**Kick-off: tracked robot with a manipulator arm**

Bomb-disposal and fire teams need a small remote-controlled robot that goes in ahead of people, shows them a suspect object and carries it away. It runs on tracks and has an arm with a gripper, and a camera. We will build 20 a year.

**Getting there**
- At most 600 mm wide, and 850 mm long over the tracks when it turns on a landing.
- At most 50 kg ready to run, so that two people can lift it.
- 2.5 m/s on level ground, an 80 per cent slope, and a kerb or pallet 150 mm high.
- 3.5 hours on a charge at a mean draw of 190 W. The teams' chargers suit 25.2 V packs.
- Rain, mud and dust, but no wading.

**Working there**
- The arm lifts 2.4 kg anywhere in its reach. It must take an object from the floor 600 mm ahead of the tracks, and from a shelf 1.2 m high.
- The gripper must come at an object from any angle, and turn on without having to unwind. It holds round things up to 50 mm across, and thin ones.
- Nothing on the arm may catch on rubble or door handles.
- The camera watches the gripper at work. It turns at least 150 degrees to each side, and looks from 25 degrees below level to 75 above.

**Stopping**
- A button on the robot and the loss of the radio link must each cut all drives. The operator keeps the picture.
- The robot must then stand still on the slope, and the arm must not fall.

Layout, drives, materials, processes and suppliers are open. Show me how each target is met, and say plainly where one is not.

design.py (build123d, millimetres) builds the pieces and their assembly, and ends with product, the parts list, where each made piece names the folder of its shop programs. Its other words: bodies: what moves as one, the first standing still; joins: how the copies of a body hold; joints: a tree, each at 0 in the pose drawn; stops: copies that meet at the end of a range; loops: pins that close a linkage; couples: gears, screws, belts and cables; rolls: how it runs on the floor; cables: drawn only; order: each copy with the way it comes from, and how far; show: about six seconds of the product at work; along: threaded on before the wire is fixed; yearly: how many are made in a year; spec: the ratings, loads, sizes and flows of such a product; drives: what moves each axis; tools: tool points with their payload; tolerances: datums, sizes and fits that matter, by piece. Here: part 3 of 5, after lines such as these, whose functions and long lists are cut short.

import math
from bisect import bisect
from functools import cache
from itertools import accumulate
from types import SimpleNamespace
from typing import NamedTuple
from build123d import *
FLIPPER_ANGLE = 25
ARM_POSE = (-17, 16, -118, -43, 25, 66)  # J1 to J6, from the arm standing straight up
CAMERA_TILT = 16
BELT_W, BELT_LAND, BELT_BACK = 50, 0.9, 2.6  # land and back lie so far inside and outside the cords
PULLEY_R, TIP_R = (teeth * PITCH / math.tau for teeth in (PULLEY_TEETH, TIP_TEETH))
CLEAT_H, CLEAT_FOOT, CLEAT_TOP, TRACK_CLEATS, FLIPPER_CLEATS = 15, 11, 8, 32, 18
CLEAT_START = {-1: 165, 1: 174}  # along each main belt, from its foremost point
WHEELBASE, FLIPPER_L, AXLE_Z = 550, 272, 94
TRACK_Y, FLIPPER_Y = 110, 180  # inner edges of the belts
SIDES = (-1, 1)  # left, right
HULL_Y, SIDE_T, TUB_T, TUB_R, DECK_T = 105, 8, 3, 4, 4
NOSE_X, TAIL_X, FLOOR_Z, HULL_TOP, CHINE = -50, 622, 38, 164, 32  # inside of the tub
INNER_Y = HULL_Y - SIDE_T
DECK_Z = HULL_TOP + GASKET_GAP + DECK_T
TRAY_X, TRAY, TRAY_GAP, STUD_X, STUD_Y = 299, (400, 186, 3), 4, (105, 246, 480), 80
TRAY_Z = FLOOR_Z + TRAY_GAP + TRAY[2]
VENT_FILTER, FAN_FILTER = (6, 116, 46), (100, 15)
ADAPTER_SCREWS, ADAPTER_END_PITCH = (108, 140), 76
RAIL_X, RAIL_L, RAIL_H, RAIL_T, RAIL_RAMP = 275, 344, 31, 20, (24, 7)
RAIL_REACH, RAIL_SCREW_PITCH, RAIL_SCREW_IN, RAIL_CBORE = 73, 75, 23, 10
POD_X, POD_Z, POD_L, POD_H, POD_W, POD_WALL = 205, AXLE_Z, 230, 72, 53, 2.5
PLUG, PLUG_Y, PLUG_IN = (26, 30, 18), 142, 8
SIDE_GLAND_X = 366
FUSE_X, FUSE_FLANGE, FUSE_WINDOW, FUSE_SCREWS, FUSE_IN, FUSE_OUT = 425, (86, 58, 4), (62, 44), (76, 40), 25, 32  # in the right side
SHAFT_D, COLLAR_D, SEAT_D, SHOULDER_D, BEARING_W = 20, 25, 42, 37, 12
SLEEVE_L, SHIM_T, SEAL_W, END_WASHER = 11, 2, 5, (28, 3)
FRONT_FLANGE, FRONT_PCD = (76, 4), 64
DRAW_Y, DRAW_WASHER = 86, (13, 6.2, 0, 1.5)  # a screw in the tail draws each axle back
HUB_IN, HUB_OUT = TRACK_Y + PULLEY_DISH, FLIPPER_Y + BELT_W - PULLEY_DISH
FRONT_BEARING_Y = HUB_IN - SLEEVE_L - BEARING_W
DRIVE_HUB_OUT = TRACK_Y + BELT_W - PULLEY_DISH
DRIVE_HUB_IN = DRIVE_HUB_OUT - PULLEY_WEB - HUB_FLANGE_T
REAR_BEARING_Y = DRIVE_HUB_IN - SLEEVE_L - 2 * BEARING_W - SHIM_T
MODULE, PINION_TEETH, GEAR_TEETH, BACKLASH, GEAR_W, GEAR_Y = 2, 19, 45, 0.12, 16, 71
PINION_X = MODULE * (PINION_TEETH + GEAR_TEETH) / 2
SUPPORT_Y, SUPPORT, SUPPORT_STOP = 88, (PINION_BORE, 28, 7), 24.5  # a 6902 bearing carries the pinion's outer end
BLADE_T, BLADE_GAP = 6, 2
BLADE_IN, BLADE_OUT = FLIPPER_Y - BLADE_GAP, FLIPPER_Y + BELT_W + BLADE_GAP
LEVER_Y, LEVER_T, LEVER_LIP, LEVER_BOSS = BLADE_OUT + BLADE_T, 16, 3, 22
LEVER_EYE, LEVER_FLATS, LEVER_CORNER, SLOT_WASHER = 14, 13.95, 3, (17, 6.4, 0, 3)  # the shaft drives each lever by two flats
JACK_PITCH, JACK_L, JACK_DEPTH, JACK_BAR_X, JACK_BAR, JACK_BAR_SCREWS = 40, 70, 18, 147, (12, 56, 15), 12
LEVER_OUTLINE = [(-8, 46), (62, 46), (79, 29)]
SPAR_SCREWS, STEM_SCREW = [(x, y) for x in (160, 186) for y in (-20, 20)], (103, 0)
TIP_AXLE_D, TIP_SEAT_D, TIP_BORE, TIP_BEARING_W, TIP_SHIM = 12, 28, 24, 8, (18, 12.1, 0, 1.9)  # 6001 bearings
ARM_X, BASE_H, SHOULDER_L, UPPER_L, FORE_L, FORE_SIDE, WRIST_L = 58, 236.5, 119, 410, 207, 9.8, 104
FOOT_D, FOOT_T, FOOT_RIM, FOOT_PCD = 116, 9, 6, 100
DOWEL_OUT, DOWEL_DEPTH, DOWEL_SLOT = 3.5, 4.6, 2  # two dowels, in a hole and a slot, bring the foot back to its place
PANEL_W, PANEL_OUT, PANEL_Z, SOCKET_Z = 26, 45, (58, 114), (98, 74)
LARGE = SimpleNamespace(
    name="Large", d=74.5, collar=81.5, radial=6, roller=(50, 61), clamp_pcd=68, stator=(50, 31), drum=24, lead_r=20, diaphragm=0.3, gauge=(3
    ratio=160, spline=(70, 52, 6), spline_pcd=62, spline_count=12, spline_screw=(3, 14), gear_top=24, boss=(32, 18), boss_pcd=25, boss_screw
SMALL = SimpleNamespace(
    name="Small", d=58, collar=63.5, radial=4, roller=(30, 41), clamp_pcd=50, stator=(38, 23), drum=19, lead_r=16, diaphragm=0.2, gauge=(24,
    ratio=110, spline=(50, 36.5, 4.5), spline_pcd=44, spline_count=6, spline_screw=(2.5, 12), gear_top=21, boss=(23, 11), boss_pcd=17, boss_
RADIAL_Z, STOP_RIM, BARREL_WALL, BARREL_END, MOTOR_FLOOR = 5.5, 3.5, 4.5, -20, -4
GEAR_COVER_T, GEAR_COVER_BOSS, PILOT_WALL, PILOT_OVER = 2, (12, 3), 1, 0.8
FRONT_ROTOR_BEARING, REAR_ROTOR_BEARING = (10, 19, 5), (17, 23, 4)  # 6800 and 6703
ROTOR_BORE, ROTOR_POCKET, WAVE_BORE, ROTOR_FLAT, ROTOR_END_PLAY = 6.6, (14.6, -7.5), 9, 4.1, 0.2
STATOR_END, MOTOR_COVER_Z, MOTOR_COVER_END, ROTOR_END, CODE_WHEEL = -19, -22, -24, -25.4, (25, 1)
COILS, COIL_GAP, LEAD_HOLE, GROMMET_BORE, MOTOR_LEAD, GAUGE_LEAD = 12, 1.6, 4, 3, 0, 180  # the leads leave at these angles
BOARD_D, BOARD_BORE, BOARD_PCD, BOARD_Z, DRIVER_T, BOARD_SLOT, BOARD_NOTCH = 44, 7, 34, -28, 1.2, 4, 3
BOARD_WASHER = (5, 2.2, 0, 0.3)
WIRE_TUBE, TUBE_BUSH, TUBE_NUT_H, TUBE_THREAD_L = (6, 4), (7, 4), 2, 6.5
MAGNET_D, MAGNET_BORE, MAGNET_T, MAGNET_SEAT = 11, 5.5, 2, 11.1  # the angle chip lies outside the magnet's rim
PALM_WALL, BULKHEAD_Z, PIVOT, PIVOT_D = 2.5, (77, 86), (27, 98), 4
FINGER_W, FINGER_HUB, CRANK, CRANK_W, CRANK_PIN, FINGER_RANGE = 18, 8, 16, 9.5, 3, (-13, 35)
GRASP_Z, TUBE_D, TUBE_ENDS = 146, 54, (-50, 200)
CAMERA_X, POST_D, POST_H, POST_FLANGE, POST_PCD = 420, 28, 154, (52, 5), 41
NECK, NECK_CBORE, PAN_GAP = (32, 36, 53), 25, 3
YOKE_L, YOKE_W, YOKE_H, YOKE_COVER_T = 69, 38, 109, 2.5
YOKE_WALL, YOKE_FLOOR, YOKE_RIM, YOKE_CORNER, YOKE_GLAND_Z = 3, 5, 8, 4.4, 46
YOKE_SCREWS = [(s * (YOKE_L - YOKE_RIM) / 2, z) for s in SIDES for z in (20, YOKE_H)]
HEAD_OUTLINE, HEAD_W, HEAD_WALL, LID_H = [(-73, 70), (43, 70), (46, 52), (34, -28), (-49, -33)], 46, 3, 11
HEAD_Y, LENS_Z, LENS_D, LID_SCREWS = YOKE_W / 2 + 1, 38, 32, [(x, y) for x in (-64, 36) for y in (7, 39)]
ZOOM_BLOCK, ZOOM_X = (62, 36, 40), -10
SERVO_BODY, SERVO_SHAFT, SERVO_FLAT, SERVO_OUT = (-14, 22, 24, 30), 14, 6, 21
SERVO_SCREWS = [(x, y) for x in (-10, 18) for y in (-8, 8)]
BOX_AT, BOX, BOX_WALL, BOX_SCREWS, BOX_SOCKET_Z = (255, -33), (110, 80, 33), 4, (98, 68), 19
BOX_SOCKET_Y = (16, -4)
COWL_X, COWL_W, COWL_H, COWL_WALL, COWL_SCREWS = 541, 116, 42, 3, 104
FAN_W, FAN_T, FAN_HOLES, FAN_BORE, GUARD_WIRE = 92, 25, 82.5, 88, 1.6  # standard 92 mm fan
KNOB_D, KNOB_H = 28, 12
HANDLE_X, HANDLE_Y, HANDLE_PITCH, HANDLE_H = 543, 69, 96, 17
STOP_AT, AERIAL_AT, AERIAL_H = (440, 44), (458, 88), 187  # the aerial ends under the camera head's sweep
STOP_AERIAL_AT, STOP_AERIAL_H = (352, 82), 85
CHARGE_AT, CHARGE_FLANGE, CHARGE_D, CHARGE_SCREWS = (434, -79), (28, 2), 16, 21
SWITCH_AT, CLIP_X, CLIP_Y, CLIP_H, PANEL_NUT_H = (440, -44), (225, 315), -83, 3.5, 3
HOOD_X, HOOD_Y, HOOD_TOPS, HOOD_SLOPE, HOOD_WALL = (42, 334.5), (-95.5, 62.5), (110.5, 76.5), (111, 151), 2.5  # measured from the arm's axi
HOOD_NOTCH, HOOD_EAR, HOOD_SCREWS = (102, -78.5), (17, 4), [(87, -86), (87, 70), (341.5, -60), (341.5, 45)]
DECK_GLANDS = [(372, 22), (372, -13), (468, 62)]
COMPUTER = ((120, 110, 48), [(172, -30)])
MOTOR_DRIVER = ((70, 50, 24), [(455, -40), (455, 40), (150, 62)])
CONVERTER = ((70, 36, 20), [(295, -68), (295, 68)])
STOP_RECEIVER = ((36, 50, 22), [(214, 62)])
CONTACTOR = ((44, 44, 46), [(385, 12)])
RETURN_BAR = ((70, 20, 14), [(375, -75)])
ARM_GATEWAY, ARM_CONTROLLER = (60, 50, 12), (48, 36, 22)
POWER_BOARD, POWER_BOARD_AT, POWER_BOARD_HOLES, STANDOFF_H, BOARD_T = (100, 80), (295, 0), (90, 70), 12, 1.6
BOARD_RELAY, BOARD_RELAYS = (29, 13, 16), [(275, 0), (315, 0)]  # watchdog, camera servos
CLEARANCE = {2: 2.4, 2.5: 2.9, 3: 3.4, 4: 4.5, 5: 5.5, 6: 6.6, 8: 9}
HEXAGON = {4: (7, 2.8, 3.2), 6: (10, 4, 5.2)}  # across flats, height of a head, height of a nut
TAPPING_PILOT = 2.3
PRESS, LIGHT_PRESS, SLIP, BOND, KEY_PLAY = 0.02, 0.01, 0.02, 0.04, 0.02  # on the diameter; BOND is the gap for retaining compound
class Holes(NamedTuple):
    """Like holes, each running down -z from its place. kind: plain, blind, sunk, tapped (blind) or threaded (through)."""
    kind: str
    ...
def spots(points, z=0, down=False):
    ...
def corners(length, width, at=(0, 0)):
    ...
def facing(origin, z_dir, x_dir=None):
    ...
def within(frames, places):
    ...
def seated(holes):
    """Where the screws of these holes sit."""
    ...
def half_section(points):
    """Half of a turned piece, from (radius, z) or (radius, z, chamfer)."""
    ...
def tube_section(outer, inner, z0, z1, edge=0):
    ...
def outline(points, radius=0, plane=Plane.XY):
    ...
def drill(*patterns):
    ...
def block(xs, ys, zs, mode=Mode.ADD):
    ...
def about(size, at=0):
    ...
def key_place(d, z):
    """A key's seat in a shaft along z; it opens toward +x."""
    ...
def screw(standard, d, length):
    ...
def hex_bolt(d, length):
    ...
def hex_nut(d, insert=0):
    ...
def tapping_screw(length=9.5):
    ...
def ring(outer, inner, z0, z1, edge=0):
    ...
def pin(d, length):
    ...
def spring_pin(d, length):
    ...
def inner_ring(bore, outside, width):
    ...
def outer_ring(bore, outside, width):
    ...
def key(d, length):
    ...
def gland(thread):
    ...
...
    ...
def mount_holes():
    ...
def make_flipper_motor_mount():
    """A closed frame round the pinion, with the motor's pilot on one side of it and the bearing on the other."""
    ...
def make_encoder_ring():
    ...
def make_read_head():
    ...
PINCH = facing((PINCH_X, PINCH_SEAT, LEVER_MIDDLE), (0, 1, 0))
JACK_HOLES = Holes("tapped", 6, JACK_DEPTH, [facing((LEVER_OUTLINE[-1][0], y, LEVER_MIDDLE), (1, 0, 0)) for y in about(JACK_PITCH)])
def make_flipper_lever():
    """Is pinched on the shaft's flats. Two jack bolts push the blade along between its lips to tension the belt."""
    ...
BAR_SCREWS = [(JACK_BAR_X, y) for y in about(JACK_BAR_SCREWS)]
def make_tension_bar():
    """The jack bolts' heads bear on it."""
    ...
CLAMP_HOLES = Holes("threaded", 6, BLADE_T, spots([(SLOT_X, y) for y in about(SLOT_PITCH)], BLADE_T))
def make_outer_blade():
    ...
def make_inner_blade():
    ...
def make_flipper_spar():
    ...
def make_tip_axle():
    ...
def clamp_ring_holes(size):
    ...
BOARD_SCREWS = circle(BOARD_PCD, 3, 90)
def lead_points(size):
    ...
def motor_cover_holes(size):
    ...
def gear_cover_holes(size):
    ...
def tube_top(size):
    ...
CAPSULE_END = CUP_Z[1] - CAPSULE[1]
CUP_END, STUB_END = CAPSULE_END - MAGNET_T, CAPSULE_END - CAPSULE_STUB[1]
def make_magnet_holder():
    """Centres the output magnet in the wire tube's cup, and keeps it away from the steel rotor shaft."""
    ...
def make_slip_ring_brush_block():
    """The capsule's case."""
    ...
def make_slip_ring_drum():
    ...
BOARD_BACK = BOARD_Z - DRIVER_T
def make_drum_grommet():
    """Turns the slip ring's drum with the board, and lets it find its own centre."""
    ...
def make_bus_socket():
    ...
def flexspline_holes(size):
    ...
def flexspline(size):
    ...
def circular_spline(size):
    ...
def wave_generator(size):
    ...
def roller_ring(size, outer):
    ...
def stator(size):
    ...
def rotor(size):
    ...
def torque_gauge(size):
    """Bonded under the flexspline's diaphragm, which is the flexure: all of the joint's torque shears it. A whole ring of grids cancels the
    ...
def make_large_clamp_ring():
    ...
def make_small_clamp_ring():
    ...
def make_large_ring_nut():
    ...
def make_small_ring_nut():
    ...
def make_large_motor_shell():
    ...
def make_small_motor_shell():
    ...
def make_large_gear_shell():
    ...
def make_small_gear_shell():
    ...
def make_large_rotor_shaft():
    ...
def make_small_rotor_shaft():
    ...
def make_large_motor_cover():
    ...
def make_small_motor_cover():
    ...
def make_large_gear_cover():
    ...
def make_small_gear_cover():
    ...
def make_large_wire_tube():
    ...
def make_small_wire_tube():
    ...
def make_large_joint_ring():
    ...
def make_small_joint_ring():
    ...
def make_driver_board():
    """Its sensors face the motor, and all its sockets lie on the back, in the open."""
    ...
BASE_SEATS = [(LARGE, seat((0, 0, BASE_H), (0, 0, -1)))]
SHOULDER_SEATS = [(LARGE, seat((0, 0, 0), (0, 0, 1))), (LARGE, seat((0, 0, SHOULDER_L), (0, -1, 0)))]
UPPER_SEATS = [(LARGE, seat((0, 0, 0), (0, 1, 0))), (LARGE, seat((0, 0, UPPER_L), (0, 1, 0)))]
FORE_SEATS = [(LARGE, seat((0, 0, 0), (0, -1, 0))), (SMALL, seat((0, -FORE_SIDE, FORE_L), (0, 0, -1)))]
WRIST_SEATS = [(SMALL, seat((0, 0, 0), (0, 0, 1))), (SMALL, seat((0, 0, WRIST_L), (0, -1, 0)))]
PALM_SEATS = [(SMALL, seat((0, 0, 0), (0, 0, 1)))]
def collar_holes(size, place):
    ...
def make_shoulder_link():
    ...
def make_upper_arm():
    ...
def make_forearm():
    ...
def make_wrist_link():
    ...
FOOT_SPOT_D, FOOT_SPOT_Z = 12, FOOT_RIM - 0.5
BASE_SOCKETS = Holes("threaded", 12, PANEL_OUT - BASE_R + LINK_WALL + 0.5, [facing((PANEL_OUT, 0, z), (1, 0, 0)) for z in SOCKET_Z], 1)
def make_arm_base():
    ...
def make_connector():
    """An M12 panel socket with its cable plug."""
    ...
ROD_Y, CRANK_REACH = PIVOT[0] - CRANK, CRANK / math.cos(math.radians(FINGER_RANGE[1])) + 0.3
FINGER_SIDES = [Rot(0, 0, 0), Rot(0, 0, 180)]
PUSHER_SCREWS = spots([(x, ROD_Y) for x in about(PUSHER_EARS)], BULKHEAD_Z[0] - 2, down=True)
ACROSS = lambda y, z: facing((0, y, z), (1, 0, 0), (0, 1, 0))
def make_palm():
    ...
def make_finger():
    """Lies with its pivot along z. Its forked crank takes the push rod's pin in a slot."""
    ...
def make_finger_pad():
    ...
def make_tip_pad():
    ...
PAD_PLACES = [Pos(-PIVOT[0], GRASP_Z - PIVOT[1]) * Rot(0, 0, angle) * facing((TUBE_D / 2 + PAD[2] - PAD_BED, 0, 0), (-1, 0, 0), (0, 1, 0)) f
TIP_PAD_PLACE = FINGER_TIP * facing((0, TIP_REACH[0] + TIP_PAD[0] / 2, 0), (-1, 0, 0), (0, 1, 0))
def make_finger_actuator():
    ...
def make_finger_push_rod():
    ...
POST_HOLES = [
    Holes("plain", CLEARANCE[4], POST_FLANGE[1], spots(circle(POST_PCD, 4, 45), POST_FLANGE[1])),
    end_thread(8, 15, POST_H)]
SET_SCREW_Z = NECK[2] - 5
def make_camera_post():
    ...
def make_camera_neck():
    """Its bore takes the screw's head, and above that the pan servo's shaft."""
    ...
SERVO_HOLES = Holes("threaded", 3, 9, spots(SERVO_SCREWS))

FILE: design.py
def make_camera_servo():
    x0, x1, width, depth = SERVO_BODY
    with BuildPart() as part:
        block((x0, x1), about(width), (-depth, 0))
        chamfer(part.edges().filter_by(Axis.Z), 1.5)
        Hole(SERVO_SHAFT / 2 + 0.02)
        drill(SERVO_HOLES)
    return part.part


def make_camera_servo_output():
    with BuildPart() as part:
        revolve(tube_section(SERVO_SHAFT - SLIP, 6, -SERVO_BODY[3] + 4, SERVO_OUT, 0.3), Axis.Z)
        block((-SERVO_SHAFT, -SERVO_FLAT), about(SERVO_SHAFT), (YOKE_WALL, SERVO_OUT), Mode.SUBTRACT)
    return part.part


PAN_SERVO = facing((0, 0, YOKE_FLOOR), (0, 0, -1), (1, 0, 0))
TILT_SERVO = facing((0, YOKE_W / 2 - YOKE_WALL, YOKE_H), (0, 1, 0), (0, 0, -1))
SERVO_WALLS = ((PAN_SERVO, YOKE_FLOOR), (TILT_SERVO, YOKE_WALL))
YOKE_HOLES = [Holes("sunk", 3, wall, within([frame], spots(SERVO_SCREWS, wall))) for frame, wall in SERVO_WALLS]
YOKE_BORES = [Holes("plain", SERVO_SHAFT + 1, wall, [frame * Pos(0, 0, wall)]) for frame, wall in SERVO_WALLS]
YOKE_SEAM = YOKE_COVER_T - YOKE_W / 2
YOKE_GLAND = Holes("threaded", 12, YOKE_RIM, [facing((YOKE_L / 2, 0, YOKE_GLAND_Z), (1, 0, 0))], 1.5)
YOKE_THREADS = Holes("tapped", 3, 7, [facing((x, YOKE_SEAM, z), (0, -1, 0)) for x, z in YOKE_SCREWS])


def yoke_outline(y, inside=False):
    r, floor = YOKE_L / 2 - YOKE_RIM * inside, YOKE_FLOOR * inside
    with BuildSketch(Plane.XZ.offset(-y)) as side:
        Polygon((-r, floor), (r, floor), (r, YOKE_H), (-r, YOKE_H), align=None)
        if inside:
            fillet(side.vertices().group_by(Axis.Y)[0], YOKE_CORNER)
        with Locations((0, YOKE_H)):
            Circle(r)
    return side.sketch


def make_camera_yoke():
    with BuildPart() as part:
        extrude(yoke_outline(YOKE_SEAM), YOKE_W - YOKE_COVER_T, (0, 1, 0))
        extrude(yoke_outline(YOKE_SEAM, inside=True), YOKE_W - YOKE_COVER_T - YOKE_WALL, (0, 1, 0), mode=Mode.SUBTRACT)
        drill(*YOKE_HOLES, *YOKE_BORES, YOKE_GLAND, YOKE_THREADS)
    return part.part


YOKE_COVER_HOLES = Holes("plain", CLEARANCE[3], YOKE_COVER_T, [facing((x, -YOKE_W / 2, z), (0, -1, 0)) for x, z in YOKE_SCREWS])


def make_yoke_cover():
    with BuildPart() as part:
        extrude(yoke_outline(-YOKE_W / 2), YOKE_COVER_T, (0, 1, 0))
        fillet(part.edges().group_by(Axis.Y)[0], 1)
        drill(YOKE_COVER_HOLES)
    return part.part


HEAD_TOP = HEAD_OUTLINE[0][1]
HEAD_BOSS = SERVO_OUT - YOKE_WALL - (HEAD_Y - YOKE_W / 2)
WINDOW = facing((HEAD_OUTLINE[0][0] + 8, HEAD_W / 2, LENS_Z), (-1, 0, 0))
ZOOM = facing((ZOOM_X, HEAD_W - HEAD_WALL, LENS_Z), (0, 1, 0), (1, 0, 0))
ZOOM_SCREWS = [(-20, -12), (20, 12)]
ZOOM_HOLES = Holes("threaded", 2.5, 7, spots(ZOOM_SCREWS))
HEAD_HOLES = Holes("sunk", 2.5, HEAD_WALL, within([ZOOM], spots(ZOOM_SCREWS, HEAD_WALL)))
HEAD_BOSS_W = SERVO_SHAFT + 12
HEAD_INSERT = Pos(0, HEAD_BOSS - 6, HEAD_BOSS_W / 2)


def make_camera_head():
    """Open at the top. Its origin is on the tilt axis, and it looks along -x."""
    with BuildPart() as part:
        extrude(outline(HEAD_OUTLINE, plane=Plane.XZ), HEAD_W, (0, 1, 0))
        fillet(part.edges().filter_by(Axis.Y).sort_by(Axis.Z)[:3], 8)
        offset(amount=-HEAD_WALL, openings=part.faces().sort_by(Axis.Z)[-1])
        with BuildSketch(Plane.XY.offset(HEAD_TOP)):
            with Locations(*LID_SCREWS):
                Rectangle(10, 9)
                Circle(TAPPING_PILOT / 2, mode=Mode.SUBTRACT)
        extrude(amount=-12)
        block(about(HEAD_BOSS_W), (0, HEAD_BOSS), about(HEAD_BOSS_W))
        with BuildSketch(Plane.XZ):
            Circle(SERVO_SHAFT / 2 + 0.15)
            with Locations((0, SERVO_FLAT + 0.15 + SERVO_SHAFT / 2)):
                Rectangle(SERVO_SHAFT, SERVO_SHAFT, mode=Mode.SUBTRACT)
        extrude(amount=-HEAD_BOSS, mode=Mode.SUBTRACT)
        revolve(WINDOW * tube_section(LENS_D + 6, 0, -12, 4), Axis(WINDOW))
        revolve(WINDOW * half_section([(0, -13), (LENS_D / 2 - 2.5, -13), (LENS_D / 2 - 2.5, -2), (LENS_D / 2 + 0.2, -2), (LENS_D / 2 + 0.2, 8), (0, 8)]), Axis(WINDOW), mode=Mode.SUBTRACT)
        drill(HEAD_HOLES, Holes("plain", 4, 3.5, [HEAD_INSERT]), Holes("plain", 3.2, 7, [HEAD_INSERT]))
    return part.part


def make_camera_lid():
    """Reaches past the front as a sun shade."""
    x0, x1 = HEAD_OUTLINE[0][0] - 3, HEAD_OUTLINE[1][0] + 1
    with BuildPart() as part:
        block((x0, x1), (0, HEAD_W), (HEAD_TOP, HEAD_TOP + LID_H))
        fillet(part.edges().group_by(Axis.Z)[-1], 2)
        block((x0 + 19, x1 - 15), (HEAD_WALL, HEAD_W - HEAD_WALL), (HEAD_TOP, HEAD_TOP + LID_H - HEAD_WALL), Mode.SUBTRACT)
        with Locations(*spots(LID_SCREWS, HEAD_TOP + LID_H)):
            CounterBoreHole(CLEARANCE[3] / 2, 3.2, LID_H - HEAD_WALL)
    return part.part


def make_zoom_camera():
    length, width, height = ZOOM_BLOCK
    with BuildPart() as part:
        block(about(length), about(height), (-width, 0))
        with Locations(facing((-length / 2, 0, HEAD_WALL - HEAD_W / 2), (-1, 0, 0))):
            Cylinder(13, 18)
        drill(ZOOM_HOLES)
    return part.part


# ======================================================================== deck fittings

BOX_HOLES = [
    Holes("tapped", 4, 8, spots(corners(*BOX_SCREWS), down=True)),
    Holes("threaded", 12, BOX_WALL, [facing((BOX[0] / 2, y, BOX_SOCKET_Z), (1, 0, 0)) for y in BOX_SOCKET_Y], 1)]


def box_room():
    with BuildSketch() as room:
        Rectangle(BOX[0] - 2 * BOX_WALL, BOX[1] - 2 * BOX_WALL - 16)
        Rectangle(BOX[0] - 2 * BOX_WALL - 24, BOX[1] - 2 * BOX_WALL)
        fillet(room.vertices().filter_by(lambda v: abs(v.X) < BOX[0] / 2 - BOX_WALL - 1 and abs(v.Y) < BOX[1] / 2 - BOX_WALL - 1), 2)
        fillet(room.vertices().filter_by(lambda v: abs(v.X) > BOX[0] / 2 - BOX_WALL - 0.1 or abs(v.Y) > BOX[1] / 2 - BOX_WALL - 0.1), 5.5)
    return room.sketch


def make_deck_box():
    with BuildPart() as part:
        with BuildSketch():
            RectangleRounded(*BOX[:2], 4)
        extrude(amount=BOX[2])
        chamfer(part.edges().group_by(Axis.Z)[-1], 1)
        extrude(box_room(), BOX[2] - BOX_WALL, mode=Mode.SUBTRACT)
        drill(*BOX_HOLES)
    return part.part


def hood_holes():
    return Holes("plain", CLEARANCE[4], HOOD_EAR[1], spots(HOOD_SCREWS, HOOD_EAR[1]))


def hood_body(wall=0):
    """The cable hood as a block, or the room that a wall leaves inside it. One corner is notched for a screw."""
    (x0, x1), (y0, y1), (high, low), (a, b) = HOOD_X, HOOD_Y, HOOD_TOPS, HOOD_SLOPE
    side = [(x0 + wall, 0), (x1 - wall, 0), (x1 - wall, low - wall), (b - wall / 2, low - wall), (a - wall / 2, high - wall), (x0 + wall, high - wall)]
    with BuildPart() as part:
        extrude(outline(side, plane=Plane.XZ.offset(-y0 - wall)), y1 - y0 - 2 * wall, (0, 1, 0))
        block((x0 - 1, HOOD_NOTCH[0] + wall), (y0 - 1, HOOD_NOTCH[1] + wall), (-1, high + 1), Mode.SUBTRACT)
    return part.part


def make_cable_hood():
    """Closes over the plugs and cables from the arm's foot to behind the deck box."""
    with BuildPart() as part:
        add(hood_body())
        fillet(part.edges().filter_by(Axis.Z), 4)
        with BuildSketch():
            with Locations(*HOOD_SCREWS):
                RectangleRounded(HOOD_EAR[0], HOOD_EAR[0], 3)
        extrude(amount=HOOD_EAR[1])
        add(hood_body(HOOD_WALL), mode=Mode.SUBTRACT)
        Cylinder(FOOT_D / 2 + 1, 2 * FOOT_T + 2, mode=Mode.SUBTRACT)
        block((0, PANEL_OUT + 1.5), about(PANEL_W + 6), (-1, HOOD_TOPS[0] + 1), Mode.SUBTRACT)
        drill(hood_holes())
    return part.part


FAN_SCREWS = corners(FAN_HOLES, FAN_HOLES)
FAN_Z = COWL_H - COWL_WALL - FAN_T


def make_fan_cowl():
    with BuildPart() as part:
        with BuildSketch():
            RectangleRounded(COWL_W, COWL_W, 6)
        extrude(amount=COWL_H)
        fillet(part.edges().group_by(Axis.Z)[-1], 2.5)
        with BuildSketch():
            RectangleRounded(COWL_W - 2 * COWL_WALL, COWL_W - 2 * COWL_WALL, 3)
            with Locations(*corners(COWL_SCREWS, COWL_SCREWS)):
                Circle(4.5, mode=Mode.SUBTRACT)
        extrude(amount=COWL_H - COWL_WALL, mode=Mode.SUBTRACT)
        Hole(FAN_BORE / 2)
        drill(Holes("plain", CLEARANCE[4], COWL_WALL, spots(FAN_SCREWS, COWL_H)), Holes("plain", TAPPING_PILOT, 11, spots(corners(COWL_SCREWS, COWL_SCREWS), down=True)))
    return part.part


def make_fan():
    with BuildPart() as part:
        with BuildSketch():
            RectangleRounded(FAN_W, FAN_W, 5)
            Circle(FAN_BORE / 2, mode=Mode.SUBTRACT)
            with Locations(*FAN_SCREWS):
                Circle(CLEARANCE[4] / 2, mode=Mode.SUBTRACT)
        extrude(amount=FAN_T)
        revolve(tube_section(34, 0, 0, FAN_T - 2, 1), Axis.Z)
        block(about(FAN_W - 2), about(3), (0, 2))
        block(about(3), about(FAN_W - 2), (0, 2))
        with Locations(*[Rot(0, 0, 360 * k / 7) * Pos(28, 0, FAN_T / 2) * Rot(35, 0, 0) for k in range(7)]):
            Box(28, 20, 1.2)
    return part.part


def make_fan_guard():
    with BuildPart() as part:
        with BuildSketch() as spokes:
            for angle in (45, -45):
                Rectangle(FAN_HOLES * math.sqrt(2), GUARD_WIRE, rotation=angle)
            with Locations(*FAN_SCREWS):
                Circle(4.5)
                Circle(CLEARANCE[4] / 2, mode=Mode.SUBTRACT)
        extrude(spokes.sketch, GUARD_WIRE)
        with BuildSketch(Plane.XZ) as wires:
            with Locations(*[(FAN_BORE / 2 - 5 * k, 1.3 * GUARD_WIRE) for k in range(8)]):
                Circle(GUARD_WIRE / 2)
        revolve(wires.sketch, Axis.Z)
    return part.part


KNOB_HOLE = Holes("threaded", 4, KNOB_H, spots([(0, 0)], KNOB_H))


def make_guard_knob():
    with BuildPart() as part:
        revolve(half_section([(0, 0), (6, 0), (6, 3), (KNOB_D / 2, 3, 1), (KNOB_D / 2, KNOB_H, 3), (0, KNOB_H)]), Axis.Z)
        drill(KNOB_HOLE)
    return part.part


HANDLE_HOLES = Holes("threaded", 4, 8, spots([(x, 0) for x in about(HANDLE_PITCH)], down=True))


def make_handle():
    with BuildPart() as part:
        with Locations(*[(x, 0, HANDLE_H / 2) for x in about(HANDLE_PITCH)]):
            Cylinder(3.7, HANDLE_H)
        with Locations((0, 0, HANDLE_H)):
            Cylinder(4, HANDLE_PITCH + 12, rotation=(0, 90, 0))
        drill(HANDLE_HOLES)
    return part.part


def make_stop_button():
    with BuildPart() as part:
        revolve(half_section([(0, -26), (6.5, -26), (6.5, -8), (8, -8), (8, 0), (11, 0), (11, 16), (7, 16), (7, 28), (15, 28), (15, 38), (9, 43), (0, 44)]), Axis.Z)
    return part.part


def make_main_switch():
    with BuildPart() as part:
        revolve(half_section([(0, -26), (6.5, -26), (6.5, -8), (8, -8), (8, 0), (9.5, 0), (9.5, 2, 0.8), (6, 2), (6, 1.5), (0, 1.5)]), Axis.Z)
    return part.part


def make_cable_clip():
    with BuildPart() as part:
        block(about(12), about(16), (0, 1))
        block(about(8), about(8), (0, 2 * CLIP_H))
        with Locations(facing((0, 0, CLIP_H), (1, 0, 0))):
            Hole(2.5, 12)
    return part.part


def aerial(height):
    with BuildPart() as part:
        revolve(half_section([(0, -8), (4, -8), (4, 0), (7, 0), (7, 12), (5, 14), (4.5, 0.6 * height), (2.2, height, 1), (0, height)]), Axis.Z)
    return part.part


def make_charge_socket():
    """Drawn with its cap on."""
    width, thick = CHARGE_FLANGE
    with BuildPart() as part:
        with BuildSketch():
            RectangleRounded(width, width, 3)
            with Locations(*corners(CHARGE_SCREWS, CHARGE_SCREWS)):
                Circle(CLEARANCE[3] / 2, mode=Mode.SUBTRACT)
        extrude(amount=thick)
        revolve(half_section([(0, -14), (CHARGE_D / 2, -14), (CHARGE_D / 2, thick), (10, thick), (10, 10, 1.5), (0, 10)]), Axis.Z)
    return part.part


# ======================================================================== where everything stands; left before right

def axle(x, side):
    return facing((x, 0, AXLE_Z), (0, side, 0), (1, 0, 0))


def on_wall(side, points, out=0):
    return [facing((x, side * (HULL_Y + out), z), (0, side, 0), (1, 0, 0)) for x, z in points]


def lifts(*heights):
    return [Pos(0, 0, z) for z in heights]


FLIP = Rot(180, 0, 0)
FRONT, REAR = ([axle(x, s) for s in SIDES] for x in (0, WHEELBASE))
FLIPPERS = [frame * Rot(0, 0, s * (FLIPPER_ANGLE - 180)) for frame, s in zip(FRONT, SIDES)]
TIPS = [frame * Pos(FLIPPER_L, 0) for frame in FLIPPERS]
MOUNT = axle(PINION_X, 1)
SHAFT = FRONT[1] * Rot(0, 0, FLIPPER_ANGLE - 90)  # its flats lie along the flippers
PINION = MOUNT * Rot(0, 0, 180 + 180 / PINION_TEETH - (FLIPPER_ANGLE - 90) * GEAR_TEETH / PINION_TEETH)
WALLS = [facing((0, y, 0), (0, -1, 0), (1, 0, 0)) for y in (-INNER_Y, HULL_Y)]
SLIDE_RAILS, RETURN_RAILS = ([facing((RAIL_X, s * HULL_Y, AXLE_Z + v * RAIL_REACH), (0, s, 0), (v * s, 0, 0)) for s in SIDES] for v in SIDES)
PODS = [on_wall(s, [(POD_X, POD_Z)])[0] for s in SIDES]
PLUGS = within(PODS, [Pos(BATTERY[0] / 2 - PLUG_IN, 0, PLUG_Y - HULL_Y)])
TRACK_BELTS = [FRONT[0] * Pos(0, 0, -s * (TRACK_Y + BELT_W / 2)) for s in SIDES]
FLIPPER_BELTS = [FLIPPERS[0] * Pos(0, 0, -s * (FLIPPER_Y + BELT_W / 2)) for s in SIDES]
CLEATS = [frame * at for frame, s in zip(TRACK_BELTS, SIDES) for at in cleat_places(TRACK, TRACK_CLEATS, CLEAT_START[s])] + within(FLIPPER_BELTS, cleat_places(FLIPPER, FLIPPER_CLEATS, FLIPPER_PHASE))
PULLEYS = [*within(REAR, lifts(TRACK_Y)), *within(FRONT, [Pos(0, 0, TRACK_Y + BELT_W) * FLIP]), *within(FRONT, lifts(FLIPPER_Y))]
TIP_PULLEYS = within(FLIPPER_BELTS, [Pos(FLIPPER_L, 0, -BELT_W / 2) * Rot(0, 0, -math.degrees(FLIPPER_PHASE / TIP_R))])
AXLE_BEARINGS = [
    *within(REAR, lifts(REAR_BEARING_Y, REAR_BEARING_Y + BEARING_W + SHIM_T)), *within(FRONT, lifts(FRONT_BEARING_Y)), *within(FRONT, lifts(HUB_IN, HUB_OUT - BEARING_W))]
TIP_BEARINGS = within(TIPS, lifts(FLIPPER_Y, FLIPPER_Y + BELT_W - TIP_BEARING_W))
SHAFT_ENDS = [*within(REAR, lifts(DRIVE_HUB_OUT)), *within(FLIPPERS, lifts(LEVER_Y + LEVER_T))]
TENSIONERS = within(FLIPPERS, within(lifts(BLADE_OUT + LEVER_T), CLAMP_HOLES.places))
JACKS, DRAWS = within(FLIPPERS, JACK_HOLES.places), tub_holes()[1].places
INNER_FACE, OUTER_FACE = BLADE_IN - BLADE_T, BLADE_OUT + BLADE_T
DECK, UNDER_DECK = Pos(0, 0, DECK_Z - DECK_T), lambda points: spots(points, DECK_Z - DECK_T, down=True)
COWL, BOX_PLACE, POST = Pos(COWL_X, 0, DECK_Z), Pos(*BOX_AT, DECK_Z), Pos(CAMERA_X, 0, DECK_Z)
NECK_PLACE = POST * Pos(0, 0, POST_H)
YOKE = NECK_PLACE * Pos(0, 0, NECK[2] + PAN_GAP)
HEAD = YOKE * Pos(0, HEAD_Y, YOKE_H) * Rot(0, CAMERA_TILT, 0)
SERVOS = within([YOKE], [PAN_SERVO, TILT_SERVO])

BASE = Pos(ARM_X, 0, DECK_Z)
SHOULDER = BASE * Pos(0, 0, BASE_H) * Rot(0, 0, ARM_POSE[0])
UPPER = SHOULDER * Pos(0, 0, SHOULDER_L) * Rot(0, ARM_POSE[1], 0)
FORE = UPPER * Pos(0, 0, UPPER_L) * Rot(0, ARM_POSE[2], 0)
WRIST_1 = FORE * Pos(0, -FORE_SIDE, FORE_L) * Rot(0, 0, ARM_POSE[3] + 180)
WRIST_2 = WRIST_1 * Pos(0, 0, WRIST_L) * Rot(0, -ARM_POSE[4], 0) * Pos(0, 0, WRIST_L) * FLIP
HAND = WRIST_2 * FLIP * Rot(0, 0, ARM_POSE[5] + 180)
LINKS = [(BASE, BASE_SEATS), (SHOULDER, SHOULDER_SEATS), (UPPER, UPPER_SEATS), (FORE, FORE_SEATS), (WRIST_1, WRIST_SEATS), (WRIST_2, WRIST_SEATS[::-1]), (HAND, PALM_SEATS)]
MOTOR_OUTBOARD = (True, True, False, True, True, False)  # for each joint: its motor lies in the outer of its two links
JOINT_SEATS = [(a * ends[-1][1], b * starts[0][1]) for (a, ends), (b, starts) in zip(LINKS, LINKS[1:])]
GEAR_SIDES = [pair[not outboard] for pair, outboard in zip(JOINT_SEATS, MOTOR_OUTBOARD)]
MOTOR_SIDES = [pair[outboard] * FLIP for pair, outboard in zip(JOINT_SEATS, MOTOR_OUTBOARD)]
LARGE_GEARS, SMALL_GEARS, LARGE_MOTORS, SMALL_MOTORS = GEAR_SIDES[:3], GEAR_SIDES[3:], MOTOR_SIDES[:3], MOTOR_SIDES[3:]
SIZES = [LARGE] * 3 + [SMALL] * 3
COLLAR_SCREWS = [[seated(collar_holes(size, place)) for place in pair] for size, pair in zip(SIZES, JOINT_SEATS)]
FRONT_ROTOR_BEARINGS, REAR_ROTOR_BEARINGS = (within(MOTOR_SIDES, lifts(z)) for z in (MOTOR_FLOOR, STATOR_END - REAR_ROTOR_BEARING[2]))
BUS_TURNS = (0, -90, 90, 0, -90, 0)  # each gear cover's socket points down its link
BUS_SOCKETS = [frame * Pos(0, 0, size.gear_top + GEAR_COVER_T) * Rot(0, 0, turn) for size, frame, turn in zip(SIZES, GEAR_SIDES, BUS_TURNS)]
PUSHERS = within(within([HAND], FINGER_SIDES), [Pos(0, ROD_Y)])
FINGERS = within(within([HAND], FINGER_SIDES), [ACROSS(*PIVOT)])
CRANK_PINS = within(FINGERS, [Pos(-CRANK, 0)])
ARM_PLUGS, BOX_PLUGS = within([BASE], BASE_SOCKETS.places), within([BOX_PLACE], BOX_HOLES[1].places)

if __name__ == "__main__":
    def copies(piece, places):
        return [place * piece for place in places]

    cap, button, sunk, grub = (lambda d, length, kind=kind: screw(kind, d, length) for kind in ("ISO4762", "ISO7380", "ISO10642", "ISO4026"))
    assembly = Compound(children=[
        Location() * make_hull_tub(),  # Hull tub-1
        WALLS[0] * make_left_hull_side(),  # Left hull side-1
        WALLS[1] * make_right_hull_side(),  # Right hull side-1
        Location() * make_vent_filter(),  # Vent filter-1
        *copies(make_cross_bar(), [Pos(x, 0, HULL_TOP) for x in BAR_X]),  # Cross bar
        Pos(ARM_X, 0, DECK_Z - DECK_T) * make_arm_adapter(),  # Arm adapter-1
        Pos(0, 0, HULL_TOP) * make_deck_gasket(),  # Deck gasket-1
        DECK * make_deck(),  # Deck-1
        *copies(button(4, 10), tub_holes()[0].places),  # Tub screw
        *copies(button(4, 16), [at for s in SIDES for at in on_wall(s, WALL_TIES)]),  # Tie screw
        *copies(button(4, 12), spots(DECK_SCREWS, DECK_Z)),  # Deck screw
        *copies(button(5, 16), spots(corners(*ADAPTER_SCREWS, (ARM_X, 0)), DECK_Z)),  # Adapter screw
        tub_holes()[3].places[0] * make_drain_valve(),  # Drain valve-1
        *copies(make_slide_rail(), SLIDE_RAILS),  # Slide rail
        *copies(button(5, 16), within(SLIDE_RAILS, spots(SLIDE_SCREWS, RAIL_T - RAIL_CBORE))),  # Rail screw
        *copies(make_return_rail(), RETURN_RAILS),  # Return rail
        *copies(button(5, 16), within(RETURN_RAILS, spots(RETURN_SCREWS, RAIL_T - RAIL_CBORE))),  # Return rail screw
        *copies(make_battery_pod(), PODS),  # Battery pod
        *copies(button(4, 10), within(PODS, pod_holes().places)),  # Pod screw

        *copies(make_battery(), PODS),  # Battery
        *copies(make_battery_plug(), PLUGS),  # Battery plug
        *copies(gland(16), [on_wall(s, [(SIDE_GLAND_X, POD_Z)])[0] for s in SIDES]),  # Battery gland
        on_wall(1, [(FUSE_X, AXLE_Z)])[0] * make_fuse_box(),  # Fuse box-1
        *copies(button(4, 10), on_wall(1, WALL_FUSE_BOX, FUSE_FLANGE[2])),  # Fuse box screw
        *copies(pin(4, 16), spots(STUDS, FLOOR_Z - TUB_T)),  # Tray stud
        *copies(ring(10, 4.3, 0, TRAY_GAP), spots(STUDS, FLOOR_Z)),  # Tray spacer
        Location() * make_tray(),  # Tray-1
        *copies(hex_nut(4, 1.8), spots(STUDS, TRAY_Z)),  # Tray nut
        *copies(unit(COMPUTER[0]), spots(COMPUTER[1], TRAY_Z)),  # Computer
        *copies(unit(MOTOR_DRIVER[0]), spots(MOTOR_DRIVER[1], TRAY_Z)),  # Motor driver
        *copies(unit(CONVERTER[0]), spots(CONVERTER[1][:1], TRAY_Z)),  # Converter 12 V
        *copies(unit(CONVERTER[0]), spots(CONVERTER[1][1:], TRAY_Z)),  # Converter 24 V
        *copies(unit(STOP_RECEIVER[0]), spots(STOP_RECEIVER[1], TRAY_Z)),  # Stop receiver
        *copies(unit(CONTACTOR[0]), spots(CONTACTOR[1], TRAY_Z)),  # Contactor
        *copies(unit(RETURN_BAR[0]), spots(RETURN_BAR[1], TRAY_Z)),  # Return bar
        *copies(button(4, 10), tray_holes()[0].places),  # Unit screw
        Pos(*POWER_BOARD_AT, TRAY_Z + STANDOFF_H) * make_power_board(),  # Power board-1
        Pos(*BOARD_RELAYS[0], TRAY_Z + STANDOFF_H + BOARD_T) * make_board_relay(),  # Watchdog relay-1
        Pos(*BOARD_RELAYS[1], TRAY_Z + STANDOFF_H + BOARD_T) * make_board_relay(),  # Servo relay-1
        *copies(make_standoff(), spots(STANDOFFS, TRAY_Z)),  # Standoff
        *copies(button(3, 8), tray_holes()[1].places + spots(STANDOFFS, TRAY_Z + STANDOFF_H + BOARD_T)),  # Standoff screw

        *copies(make_track_motor(), REAR),  # Track motor
        *copies(make_track_motor_output(), REAR),  # Track motor output
        *copies(make_rear_housing(), REAR),  # Rear bearing housing
        *copies(cap(5, 25), within(REAR, rear_housing_holes().places)),  # Rear housing screw
        *copies(ring(*DRAW_WASHER), DRAWS),  # Draw washer
        *copies(cap(6, 45), within(DRAWS, lifts(DRAW_WASHER[3]))),  # Draw screw
        *copies(make_front_housing(), FRONT),  # Front bearing housing
        *copies(sunk(4, 10), within(FRONT, seated(front_housing_holes()))),  # Front housing screw
        *copies(inner_ring(SHAFT_D, SEAT_D, BEARING_W), AXLE_BEARINGS),  # Axle bearing inner ring
        *copies(outer_ring(SHAFT_D, SEAT_D, BEARING_W), AXLE_BEARINGS),  # Axle bearing outer ring
        *copies(ring(SEAT_D + 0.2, COLLAR_D, -SEAL_W, 0), within(REAR, lifts(REAR_HOUSING_END - 1)) + within(FRONT, lifts(HULL_Y + FRONT_FLANGE[1]))),  # Shaft seal
        *copies(make_drive_shaft(), REAR),  # Drive shaft
        *copies(ring(26, SHAFT_D + 0.1, 0, SHIM_T), within(REAR, lifts(REAR_BEARING_Y + BEARING_W))),  # Shim ring
        *copies(make_seal_sleeve(), within(REAR, lifts(DRIVE_HUB_IN - SLEEVE_L)) + within(FRONT, lifts(HUB_IN - SLEEVE_L, HUB_OUT))),  # Seal sleeve
        *copies(key(*STUB_KEY[:2]), within(REAR, [key_place(*STUB_KEY[::2])])),  # Stub key
        *copies(key(*HUB_KEY[:2]), within(REAR, [key_place(*HUB_KEY[::2])])),  # Hub key
        *copies(make_drive_hub(), REAR),  # Drive hub
        *copies(make_front_hub(), FRONT),  # Front hub
        *copies(make_hub_spacer(), FRONT),  # Hub spacer
        *copies(make_track_pulley(), PULLEYS),  # Track pulley
        *copies(button(5, 20), within(PULLEYS, PULLEY_HOLES.places)),  # Pulley screw
        *copies(make_end_washer(), SHAFT_ENDS),  # End washer
        *copies(button(8, 16), within(SHAFT_ENDS, lifts(END_WASHER[1]))),  # End screw
        *copies(make_track_belt(), TRACK_BELTS),  # Track belt
        *copies(make_flipper_belt(), FLIPPER_BELTS),  # Flipper belt
        *copies(make_cleat(), CLEATS),  # Cleat

        SHAFT * make_flipper_shaft(),  # Flipper shaft-1
        SHAFT * make_slip_clutch(),  # Slip clutch-1
        SHAFT * key_place(*CLUTCH_KEY[::2]) * key(*CLUTCH_KEY[:2]),  # Clutch key-1
        SHAFT * make_flipper_gear(),  # Flipper gear-1
        *copies(sunk(5, 25), within([SHAFT], seated(GEAR_HOLES))),  # Gear screw
        FLIPPERS[0] * make_encoder_ring(),  # Flipper encoder ring-1
        SHAFT * CLUTCH_SET.places[0] * Pos(0, 0, 10 - CLUTCH_SET.depth) * grub(5, 10),  # Clutch set screw-1
        FLIPPERS[0] * ENCODER_SET.places[0] * Pos(0, 0, 10 - ENCODER_SET.depth) * grub(3, 10),  # Encoder set screw-1
        FRONT[0] * make_read_head(),  # Flipper encoder head-1
        *copies(button(4, 16), on_wall(-1, WALL_READ_HEAD)),  # Encoder screw
        MOUNT * make_flipper_motor_mount(),  # Flipper motor mount-1
        *copies(button(5, 16), on_wall(1, WALL_MOUNT)),  # Mount screw
        *copies(pin(4, 16), on_wall(1, WALL_DOWELS, -16)),  # Mount dowel
        MOUNT * make_flipper_motor(),  # Flipper motor-1
        PINION * make_flipper_motor_output(),  # Flipper motor output-1
        *copies(cap(5, 16), within([MOUNT], mount_holes()[0].places)),  # Flipper motor screw
        PINION * make_flipper_pinion(),  # Flipper pinion-1
        PINION * key_place(*PINION_KEY[::2]) * key(*PINION_KEY[:2]),  # Pinion key-1
        MOUNT * Pos(0, 0, SUPPORT_Y) * inner_ring(*SUPPORT),  # Pinion bearing inner ring-1
        MOUNT * Pos(0, 0, SUPPORT_Y) * outer_ring(*SUPPORT),  # Pinion bearing outer ring-1
        *copies(make_flipper_lever(), FLIPPERS),  # Flipper lever
        *copies(cap(6, 20), within(FLIPPERS, [PINCH])),  # Pinch screw
        *copies(hex_bolt(6, JACK_L), within(JACKS, lifts(JACK_BAR_X - JACK_BAR[0] / 2 - HEXAGON[6][1] - LEVER_OUTLINE[-1][0]))),  # Jack bolt
        *copies(hex_nut(6), JACKS),  # Jack nut
        *copies(make_tension_bar(), within(FLIPPERS, lifts(OUTER_FACE))),  # Tension bar
        *copies(button(5, 30), within(FLIPPERS, spots(BAR_SCREWS, OUTER_FACE + JACK_BAR[2]))),  # Tension bar screw
        *copies(make_outer_blade(), within(FLIPPERS, lifts(BLADE_OUT))),  # Outer blade
        *copies(make_inner_blade(), within(FLIPPERS, lifts(INNER_FACE))),  # Inner blade
        *copies(make_flipper_spar(), FLIPPERS),  # Flipper spar
        *copies(ring(*SLOT_WASHER), TENSIONERS),  # Tension washer
        *copies(cap(6, 25), within(TENSIONERS, lifts(SLOT_WASHER[3]))),  # Tension screw
        *copies(button(5, 16), within(FLIPPERS, spots([*SPAR_SCREWS, STEM_SCREW], OUTER_FACE) + spots(SPAR_SCREWS, INNER_FACE, down=True))),  # Spar screw
        *copies(make_tip_axle(), within(TIPS, lifts(BLADE_IN))),  # Tip axle
        *copies(ring(*TIP_SHIM), within(TIPS, lifts(FLIPPER_Y - TIP_SHIM[3], FLIPPER_Y + BELT_W))),  # Tip shim
        *copies(button(6, 16), within(TIPS, [Pos(0, 0, OUTER_FACE), Pos(0, 0, INNER_FACE) * FLIP])),  # Tip screw
        *copies(make_tip_pulley(), TIP_PULLEYS),  # Tip pulley
        *copies(inner_ring(TIP_AXLE_D, TIP_SEAT_D, TIP_BEARING_W), TIP_BEARINGS),  # Tip bearing inner ring
        *copies(outer_ring(TIP_AXLE_D, TIP_SEAT_D, TIP_BEARING_W), TIP_BEARINGS),  # Tip bearing outer ring

        BOX_PLACE * make_deck_box(),  # Deck box-1
        BOX_PLACE * unit(ARM_GATEWAY),  # Arm gateway-1
        BASE * unit(ARM_CONTROLLER),  # Arm controller-1
        *copies(button(4, 10), UNDER_DECK(HANDLE_SCREWS + CASED_SCREWS + corners(*BOX_SCREWS, BOX_AT))),  # Under-deck screw
        ARM_PLUGS[0] * make_connector(),  # Supply connector-1
        BOX_PLUGS[0] * make_connector(),  # Ethernet connector-1
        *copies(make_connector(), [ARM_PLUGS[1], BOX_PLUGS[1]]),  # Connector
        *copies(gland(12), spots(DECK_GLANDS, DECK_Z)),  # Deck gland
        *copies(panel_nut(12), UNDER_DECK(DECK_GLANDS)),  # Gland nut
        *copies(make_cable_clip(), spots([(x, CLIP_Y) for x in CLIP_X], DECK_Z)),  # Cable clip
        BASE * make_cable_hood(),  # Cable hood-1
        *copies(button(4, 10), within([BASE], hood_holes().places)),  # Hood screw
        COWL * ring(FAN_FILTER[0], 3, 0, FAN_FILTER[1]),  # Fan filter-1
        COWL * make_fan_cowl(),  # Fan cowl-1
        *copies(tapping_screw(13), UNDER_DECK(corners(COWL_SCREWS, COWL_SCREWS, (COWL_X, 0)))),  # Cowl screw
        COWL * Pos(0, 0, FAN_Z) * make_fan(),  # Fan-1
        COWL * Pos(0, 0, COWL_H) * make_fan_guard(),  # Fan guard-1
        *copies(cap(4, 40), within([COWL], spots(FAN_SCREWS, FAN_Z, down=True))),  # Fan screw
        *copies(make_guard_knob(), within([COWL], spots(FAN_SCREWS, COWL_H + GUARD_WIRE))),  # Guard knob
        *copies(make_handle(), spots([(HANDLE_X, s * HANDLE_Y) for s in SIDES], DECK_Z)),  # Handle
        Pos(*STOP_AT, DECK_Z) * make_stop_button(),  # Stop button-1
        Pos(*SWITCH_AT, DECK_Z) * make_main_switch(),  # Main switch-1
        *copies(panel_nut(16), UNDER_DECK([STOP_AT, SWITCH_AT])),  # Switch nut
        Pos(*AERIAL_AT, DECK_Z) * aerial(AERIAL_H),  # Aerial-1
        Pos(*STOP_AERIAL_AT, DECK_Z) * aerial(STOP_AERIAL_H),  # Stop aerial-1
        *copies(panel_nut(8), UNDER_DECK([AERIAL_AT, STOP_AERIAL_AT])),  # Aerial nut
        Pos(*CHARGE_AT, DECK_Z) * make_charge_socket(),  # Charge socket-1
        *copies(button(3, 8), spots(corners(CHARGE_SCREWS, CHARGE_SCREWS, CHARGE_AT), DECK_Z + CHARGE_FLANGE[1])),  # Charge socket screw
        POST * make_camera_post(),  # Camera post-1
        *copies(button(4, 10), within([POST], POST_HOLES[0].places)),  # Post screw
        NECK_PLACE * make_camera_neck(),  # Camera neck-1
        NECK_PLACE * Pos(0, 0, NECK[2] - NECK_CBORE) * cap(8, 40),  # Neck screw-1
        NECK_PLACE * facing((-SERVO_FLAT - 10, 0, SET_SCREW_Z), (-1, 0, 0)) * grub(4, 10),  # Pan set screw-1
        YOKE * make_camera_yoke(),  # Camera yoke-1
        YOKE * make_yoke_cover(),  # Yoke cover-1
        *copies(button(3, 8), within([YOKE], YOKE_COVER_HOLES.places)),  # Yoke cover screw
        YOKE * YOKE_GLAND.places[0] * gland(12),  # Yoke gland-1
        *copies(make_camera_servo(), SERVOS),  # Camera servo
        *copies(make_camera_servo_output(), [SERVOS[0], SERVOS[1] * Rot(0, 0, CAMERA_TILT)]),  # Camera servo output
        *copies(sunk(3, 10), within([YOKE], [at for holes in YOKE_HOLES for at in seated(holes)])),  # Servo screw
        HEAD * make_camera_head(),  # Camera head-1
        HEAD * HEAD_INSERT * ring(4, 3, -4, 0),  # Head insert-1
        HEAD * Pos(0, HEAD_INSERT.position.Y, SERVO_FLAT + 8) * grub(3, 8),  # Tilt set screw-1
        HEAD * ZOOM * make_zoom_camera(),  # Zoom camera-1
        *copies(sunk(2.5, 8), within([HEAD], seated(HEAD_HOLES))),  # Zoom camera screw
        HEAD * WINDOW * ring(LENS_D, 0, -2, 0),  # Camera window-1
        HEAD * make_camera_lid(),  # Camera lid-1
        *copies(tapping_screw(), within([HEAD], spots(LID_SCREWS, HEAD_TOP + HEAD_WALL))),  # Lid screw

        BASE * make_arm_base(),  # Arm base-1
        *copies(cap(6, 20), within([BASE], spots(FOOT_SCREWS, FOOT_SPOT_Z))),  # Foot screw
        *copies(pin(4, 16), within([BASE], spots(FOOT_DOWELS, DOWEL_OUT, down=True))),  # Foot dowel
        SHOULDER * make_shoulder_link(),  # Shoulder link-1
        UPPER * make_upper_arm(),  # Upper arm-1
        FORE * make_forearm(),  # Forearm-1
        *copies(make_wrist_link(), [WRIST_1, WRIST_2]),  # Wrist link
        *copies(sunk(3, 8), [at for joint in COLLAR_SCREWS for collar in joint for at in collar]),  # Collar screw
        *copies(make_large_joint_ring(), LARGE_GEARS),  # Large joint ring
        *copies(make_large_motor_shell(), LARGE_MOTORS),  # Large motor shell
        *copies(make_large_gear_shell(), LARGE_GEARS),  # Large gear shell
        *copies(roller_ring(LARGE, False), LARGE_MOTORS),  # Large output bearing inner ring
        *copies(roller_ring(LARGE, True), LARGE_GEARS),  # Large output bearing outer ring
        *copies(make_large_ring_nut(), LARGE_MOTORS),  # Large ring nut
        *copies(make_large_clamp_ring(), LARGE_GEARS),  # Large clamp ring
        *copies(sunk(2, 6), within(LARGE_GEARS, seated(clamp_ring_holes(LARGE)))),  # Large clamp screw
        *copies(flexspline(LARGE), LARGE_MOTORS),  # Large flexspline
        *copies(cap(*LARGE.boss_screw), within(LARGE_MOTORS, flexspline_holes(LARGE).places)),  # Large flexspline screw
        *copies(circular_spline(LARGE), LARGE_GEARS),  # Large circular spline
        *copies(wave_generator(LARGE), LARGE_MOTORS),  # Large wave generator
        *copies(make_large_gear_cover(), LARGE_GEARS),  # Large gear cover
        *copies(button(*LARGE.spline_screw), within(LARGE_GEARS, gear_cover_holes(LARGE).places)),  # Large spline screw
        *copies(make_large_wire_tube(), LARGE_GEARS),  # Large wire tube
        *copies(make_large_rotor_shaft(), LARGE_MOTORS),  # Large rotor shaft
        *copies(rotor(LARGE), LARGE_MOTORS),  # Large rotor
        *copies(stator(LARGE), LARGE_MOTORS),  # Large stator
        *copies(torque_gauge(LARGE), LARGE_MOTORS),  # Large torque sensor
        *copies(make_large_motor_cover(), LARGE_MOTORS),  # Large motor cover
        *copies(make_small_joint_ring(), SMALL_GEARS),  # Small joint ring
        *copies(make_small_motor_shell(), SMALL_MOTORS),  # Small motor shell
        *copies(make_small_gear_shell(), SMALL_GEARS),  # Small gear shell
        *copies(roller_ring(SMALL, False), SMALL_MOTORS),  # Small output bearing inner ring
        *copies(roller_ring(SMALL, True), SMALL_GEARS),  # Small output bearing outer ring
        *copies(make_small_ring_nut(), SMALL_MOTORS),  # Small ring nut
        *copies(make_small_clamp_ring(), SMALL_GEARS),  # Small clamp ring
        *copies(sunk(2, 6), within(SMALL_GEARS, seated(clamp_ring_holes(SMALL)))),  # Small clamp screw
        *copies(flexspline(SMALL), SMALL_MOTORS),  # Small flexspline
        *copies(cap(*SMALL.boss_screw), within(SMALL_MOTORS, flexspline_holes(SMALL).places)),  # Small flexspline screw
        *copies(circular_spline(SMALL), SMALL_GEARS),  # Small circular spline
        *copies(wave_generator(SMALL), SMALL_MOTORS),  # Small wave generator
        *copies(make_small_gear_cover(), SMALL_GEARS),  # Small gear cover
        *copies(button(*SMALL.spline_screw), within(SMALL_GEARS, gear_cover_holes(SMALL).places)),  # Small spline screw
        *copies(make_small_wire_tube(), SMALL_GEARS),  # Small wire tube
        *copies(make_small_rotor_shaft(), SMALL_MOTORS),  # Small rotor shaft
        *copies(rotor(SMALL), SMALL_MOTORS),  # Small rotor
        *copies(stator(SMALL), SMALL_MOTORS),  # Small stator
        *copies(torque_gauge(SMALL), SMALL_MOTORS),  # Small torque sensor
        *copies(make_small_motor_cover(), SMALL_MOTORS),  # Small motor cover
        *copies(cap(2, 6), [frame * at for size, frame in zip(SIZES, MOTOR_SIDES) for at in motor_cover_holes(size)[0].places]),  # Motor cover screw
        *copies(ring(LEAD_HOLE + PRESS, GROMMET_BORE, MOTOR_COVER_Z, STATOR_END), [frame * Pos(at) for size, frame in zip(SIZES, MOTOR_SIDES) for at in lead_points(size)]),  # Lead grommet
        *copies(inner_ring(*FRONT_ROTOR_BEARING), FRONT_ROTOR_BEARINGS),  # Rotor bearing inner ring
        *copies(outer_ring(*FRONT_ROTOR_BEARING), FRONT_ROTOR_BEARINGS),  # Rotor bearing outer ring
        *copies(inner_ring(*REAR_ROTOR_BEARING), REAR_ROTOR_BEARINGS),  # Rear rotor bearing inner ring
        *copies(outer_ring(*REAR_ROTOR_BEARING), REAR_ROTOR_BEARINGS),  # Rear rotor bearing outer ring
        *copies(ring(TUBE_BUSH[0] + PRESS, WIRE_TUBE[0] + 0.06, 0, TUBE_BUSH[1], 0.1), within(MOTOR_SIDES, lifts(ROTOR_POCKET[1]))),  # Tube bush
        *copies(panel_nut(WIRE_TUBE[0], TUBE_NUT_H), [frame * Pos(0, 0, tube_top(size) - TUBE_NUT_H) for size, frame in zip(SIZES, GEAR_SIDES)]),  # Tube nut
        *copies(ring(CODE_WHEEL[0], REAR_ROTOR_BEARING[0] + LIGHT_PRESS + SLIP, ROTOR_END, ROTOR_END + CODE_WHEEL[1]), MOTOR_SIDES),  # Motor encoder ring
        *copies(make_magnet_holder(), GEAR_SIDES),  # Magnet holder
        *copies(ring(MAGNET_D, MAGNET_BORE, CUP_END, CAPSULE_END), GEAR_SIDES),  # Output magnet
        *copies(make_driver_board(), within(MOTOR_SIDES, lifts(BOARD_BACK))),  # Driver board
        *copies(ring(4, 2.2, BOARD_Z, MOTOR_COVER_Z), within(MOTOR_SIDES, spots(BOARD_SCREWS))),  # Board spacer
        *copies(ring(*BOARD_WASHER), within(MOTOR_SIDES, spots(BOARD_SCREWS, BOARD_BACK, down=True))),  # Board washer
        *copies(cap(2, 10), within(MOTOR_SIDES, spots(BOARD_SCREWS, BOARD_BACK - BOARD_WASHER[3], down=True))),  # Board screw
        *copies(make_slip_ring_brush_block(), GEAR_SIDES),  # Slip ring brush block
        *copies(make_slip_ring_drum(), MOTOR_SIDES),  # Slip ring drum
        *copies(make_drum_grommet(), MOTOR_SIDES),  # Drum grommet
        *copies(make_bus_socket(), BUS_SOCKETS),  # Bus socket

        HAND * make_palm(),  # Palm-1
        *copies(make_finger_actuator(), PUSHERS),  # Finger actuator
        *copies(make_finger_push_rod(), PUSHERS),  # Finger push rod
        *copies(tapping_screw(), within(within([HAND], FINGER_SIDES), PUSHER_SCREWS)),  # Finger actuator screw
        *copies(make_finger(), FINGERS),  # Finger
        *copies(make_finger_pad(), within(FINGERS, PAD_PLACES)),  # Finger pad
        *copies(make_tip_pad(), within(FINGERS, [TIP_PAD_PLACE])),  # Tip pad
        *copies(spring_pin(PIVOT_D, 30), within(FINGERS, lifts(-15))),  # Finger pivot pin
        *copies(spring_pin(CRANK_PIN, 16), within(CRANK_PINS, lifts(-8))),  # Crank pin
        HAND * ACROSS(0, GRASP_Z) * ring(TUBE_D, TUBE_D - 4, *TUBE_ENDS),  # Carried tube-1
    ])


# ======================================================================== the product

def spot(frame, x=0, y=0, z=0):
    return [round(v, 3) for v in (frame * Pos(x, y, z)).position]


def way(frame, sign=1):
    return [round(sign * v, 6) for v in Plane(frame).z_dir]


def of(name, *numbers):
    return [f"{name}-{k}" for k in numbers]


def lot(name, count, k=0):
    """The k-th set of count copies."""
    return of(name, *range(k * count + 1, (k + 1) * count + 1))


def put(names, direction=(0, 0, 1), travel=60):
    return {"put": names, "from": list(direction), "travel": travel}


def built(group, steps, direction, travel):
    return [{"group": group, "steps": steps}, put([f"@{group}"], direction, travel)]


def bearing(kind, k):
    return [f"{kind} bearing inner ring-{k}", f"{kind} bearing outer ring-{k}"]


def threads(*patterns, male=False):
    return [{"male": male, "d": h.d, "pitch": h.lead, "from": spot(at), "to": spot(at, z=-h.depth)} for h in patterns if h.kind in ("tapped", "threaded") for at in h.places]


def stud(d, pitch):
    return threads(Holes("threaded", d, 8, [Location()], pitch), male=True)


def nut(d, pitch, height=PANEL_NUT_H):
    return threads(Holes("threaded", d, height, lifts(height), pitch))


def made(name, material, finish, **more):
    return {name: {"folder": name.lower().replace(" ", "_"), "material": material, "finish": finish, **more}}


def bought(what, *names, **more):
    return {name: {"bought": what, **more} for name in names}


def two_parts(what, fixed, moving, grams, finish, *holes):
    return {**bought(what, fixed, grams=grams[0], finish=finish, **({"threads": threads(*holes)} if holes else {})), **bought(what, moving, grams=grams[1], finish="steel")}


def electric(name, what, size, grams, finish):
    return bought(what, name, grams=grams, finish=finish, threads=threads(unit_holes(size)), **({} if "plastic" in finish else {"material": "aluminium"}))


ALLOY, SHEET, CASTING, STAINLESS, SHAFT_STEEL = "aluminium 6061-T6", "aluminium 5052-H32", "aluminium A356", "stainless steel 303", "alloy steel 42CrMo4"
BLACK, GLOSS, NYLON, BLACK_SCREW = "black anodised", "#101012 gloss paint", "#1c1c1e plastic", "#1a1a1c stainless steel"
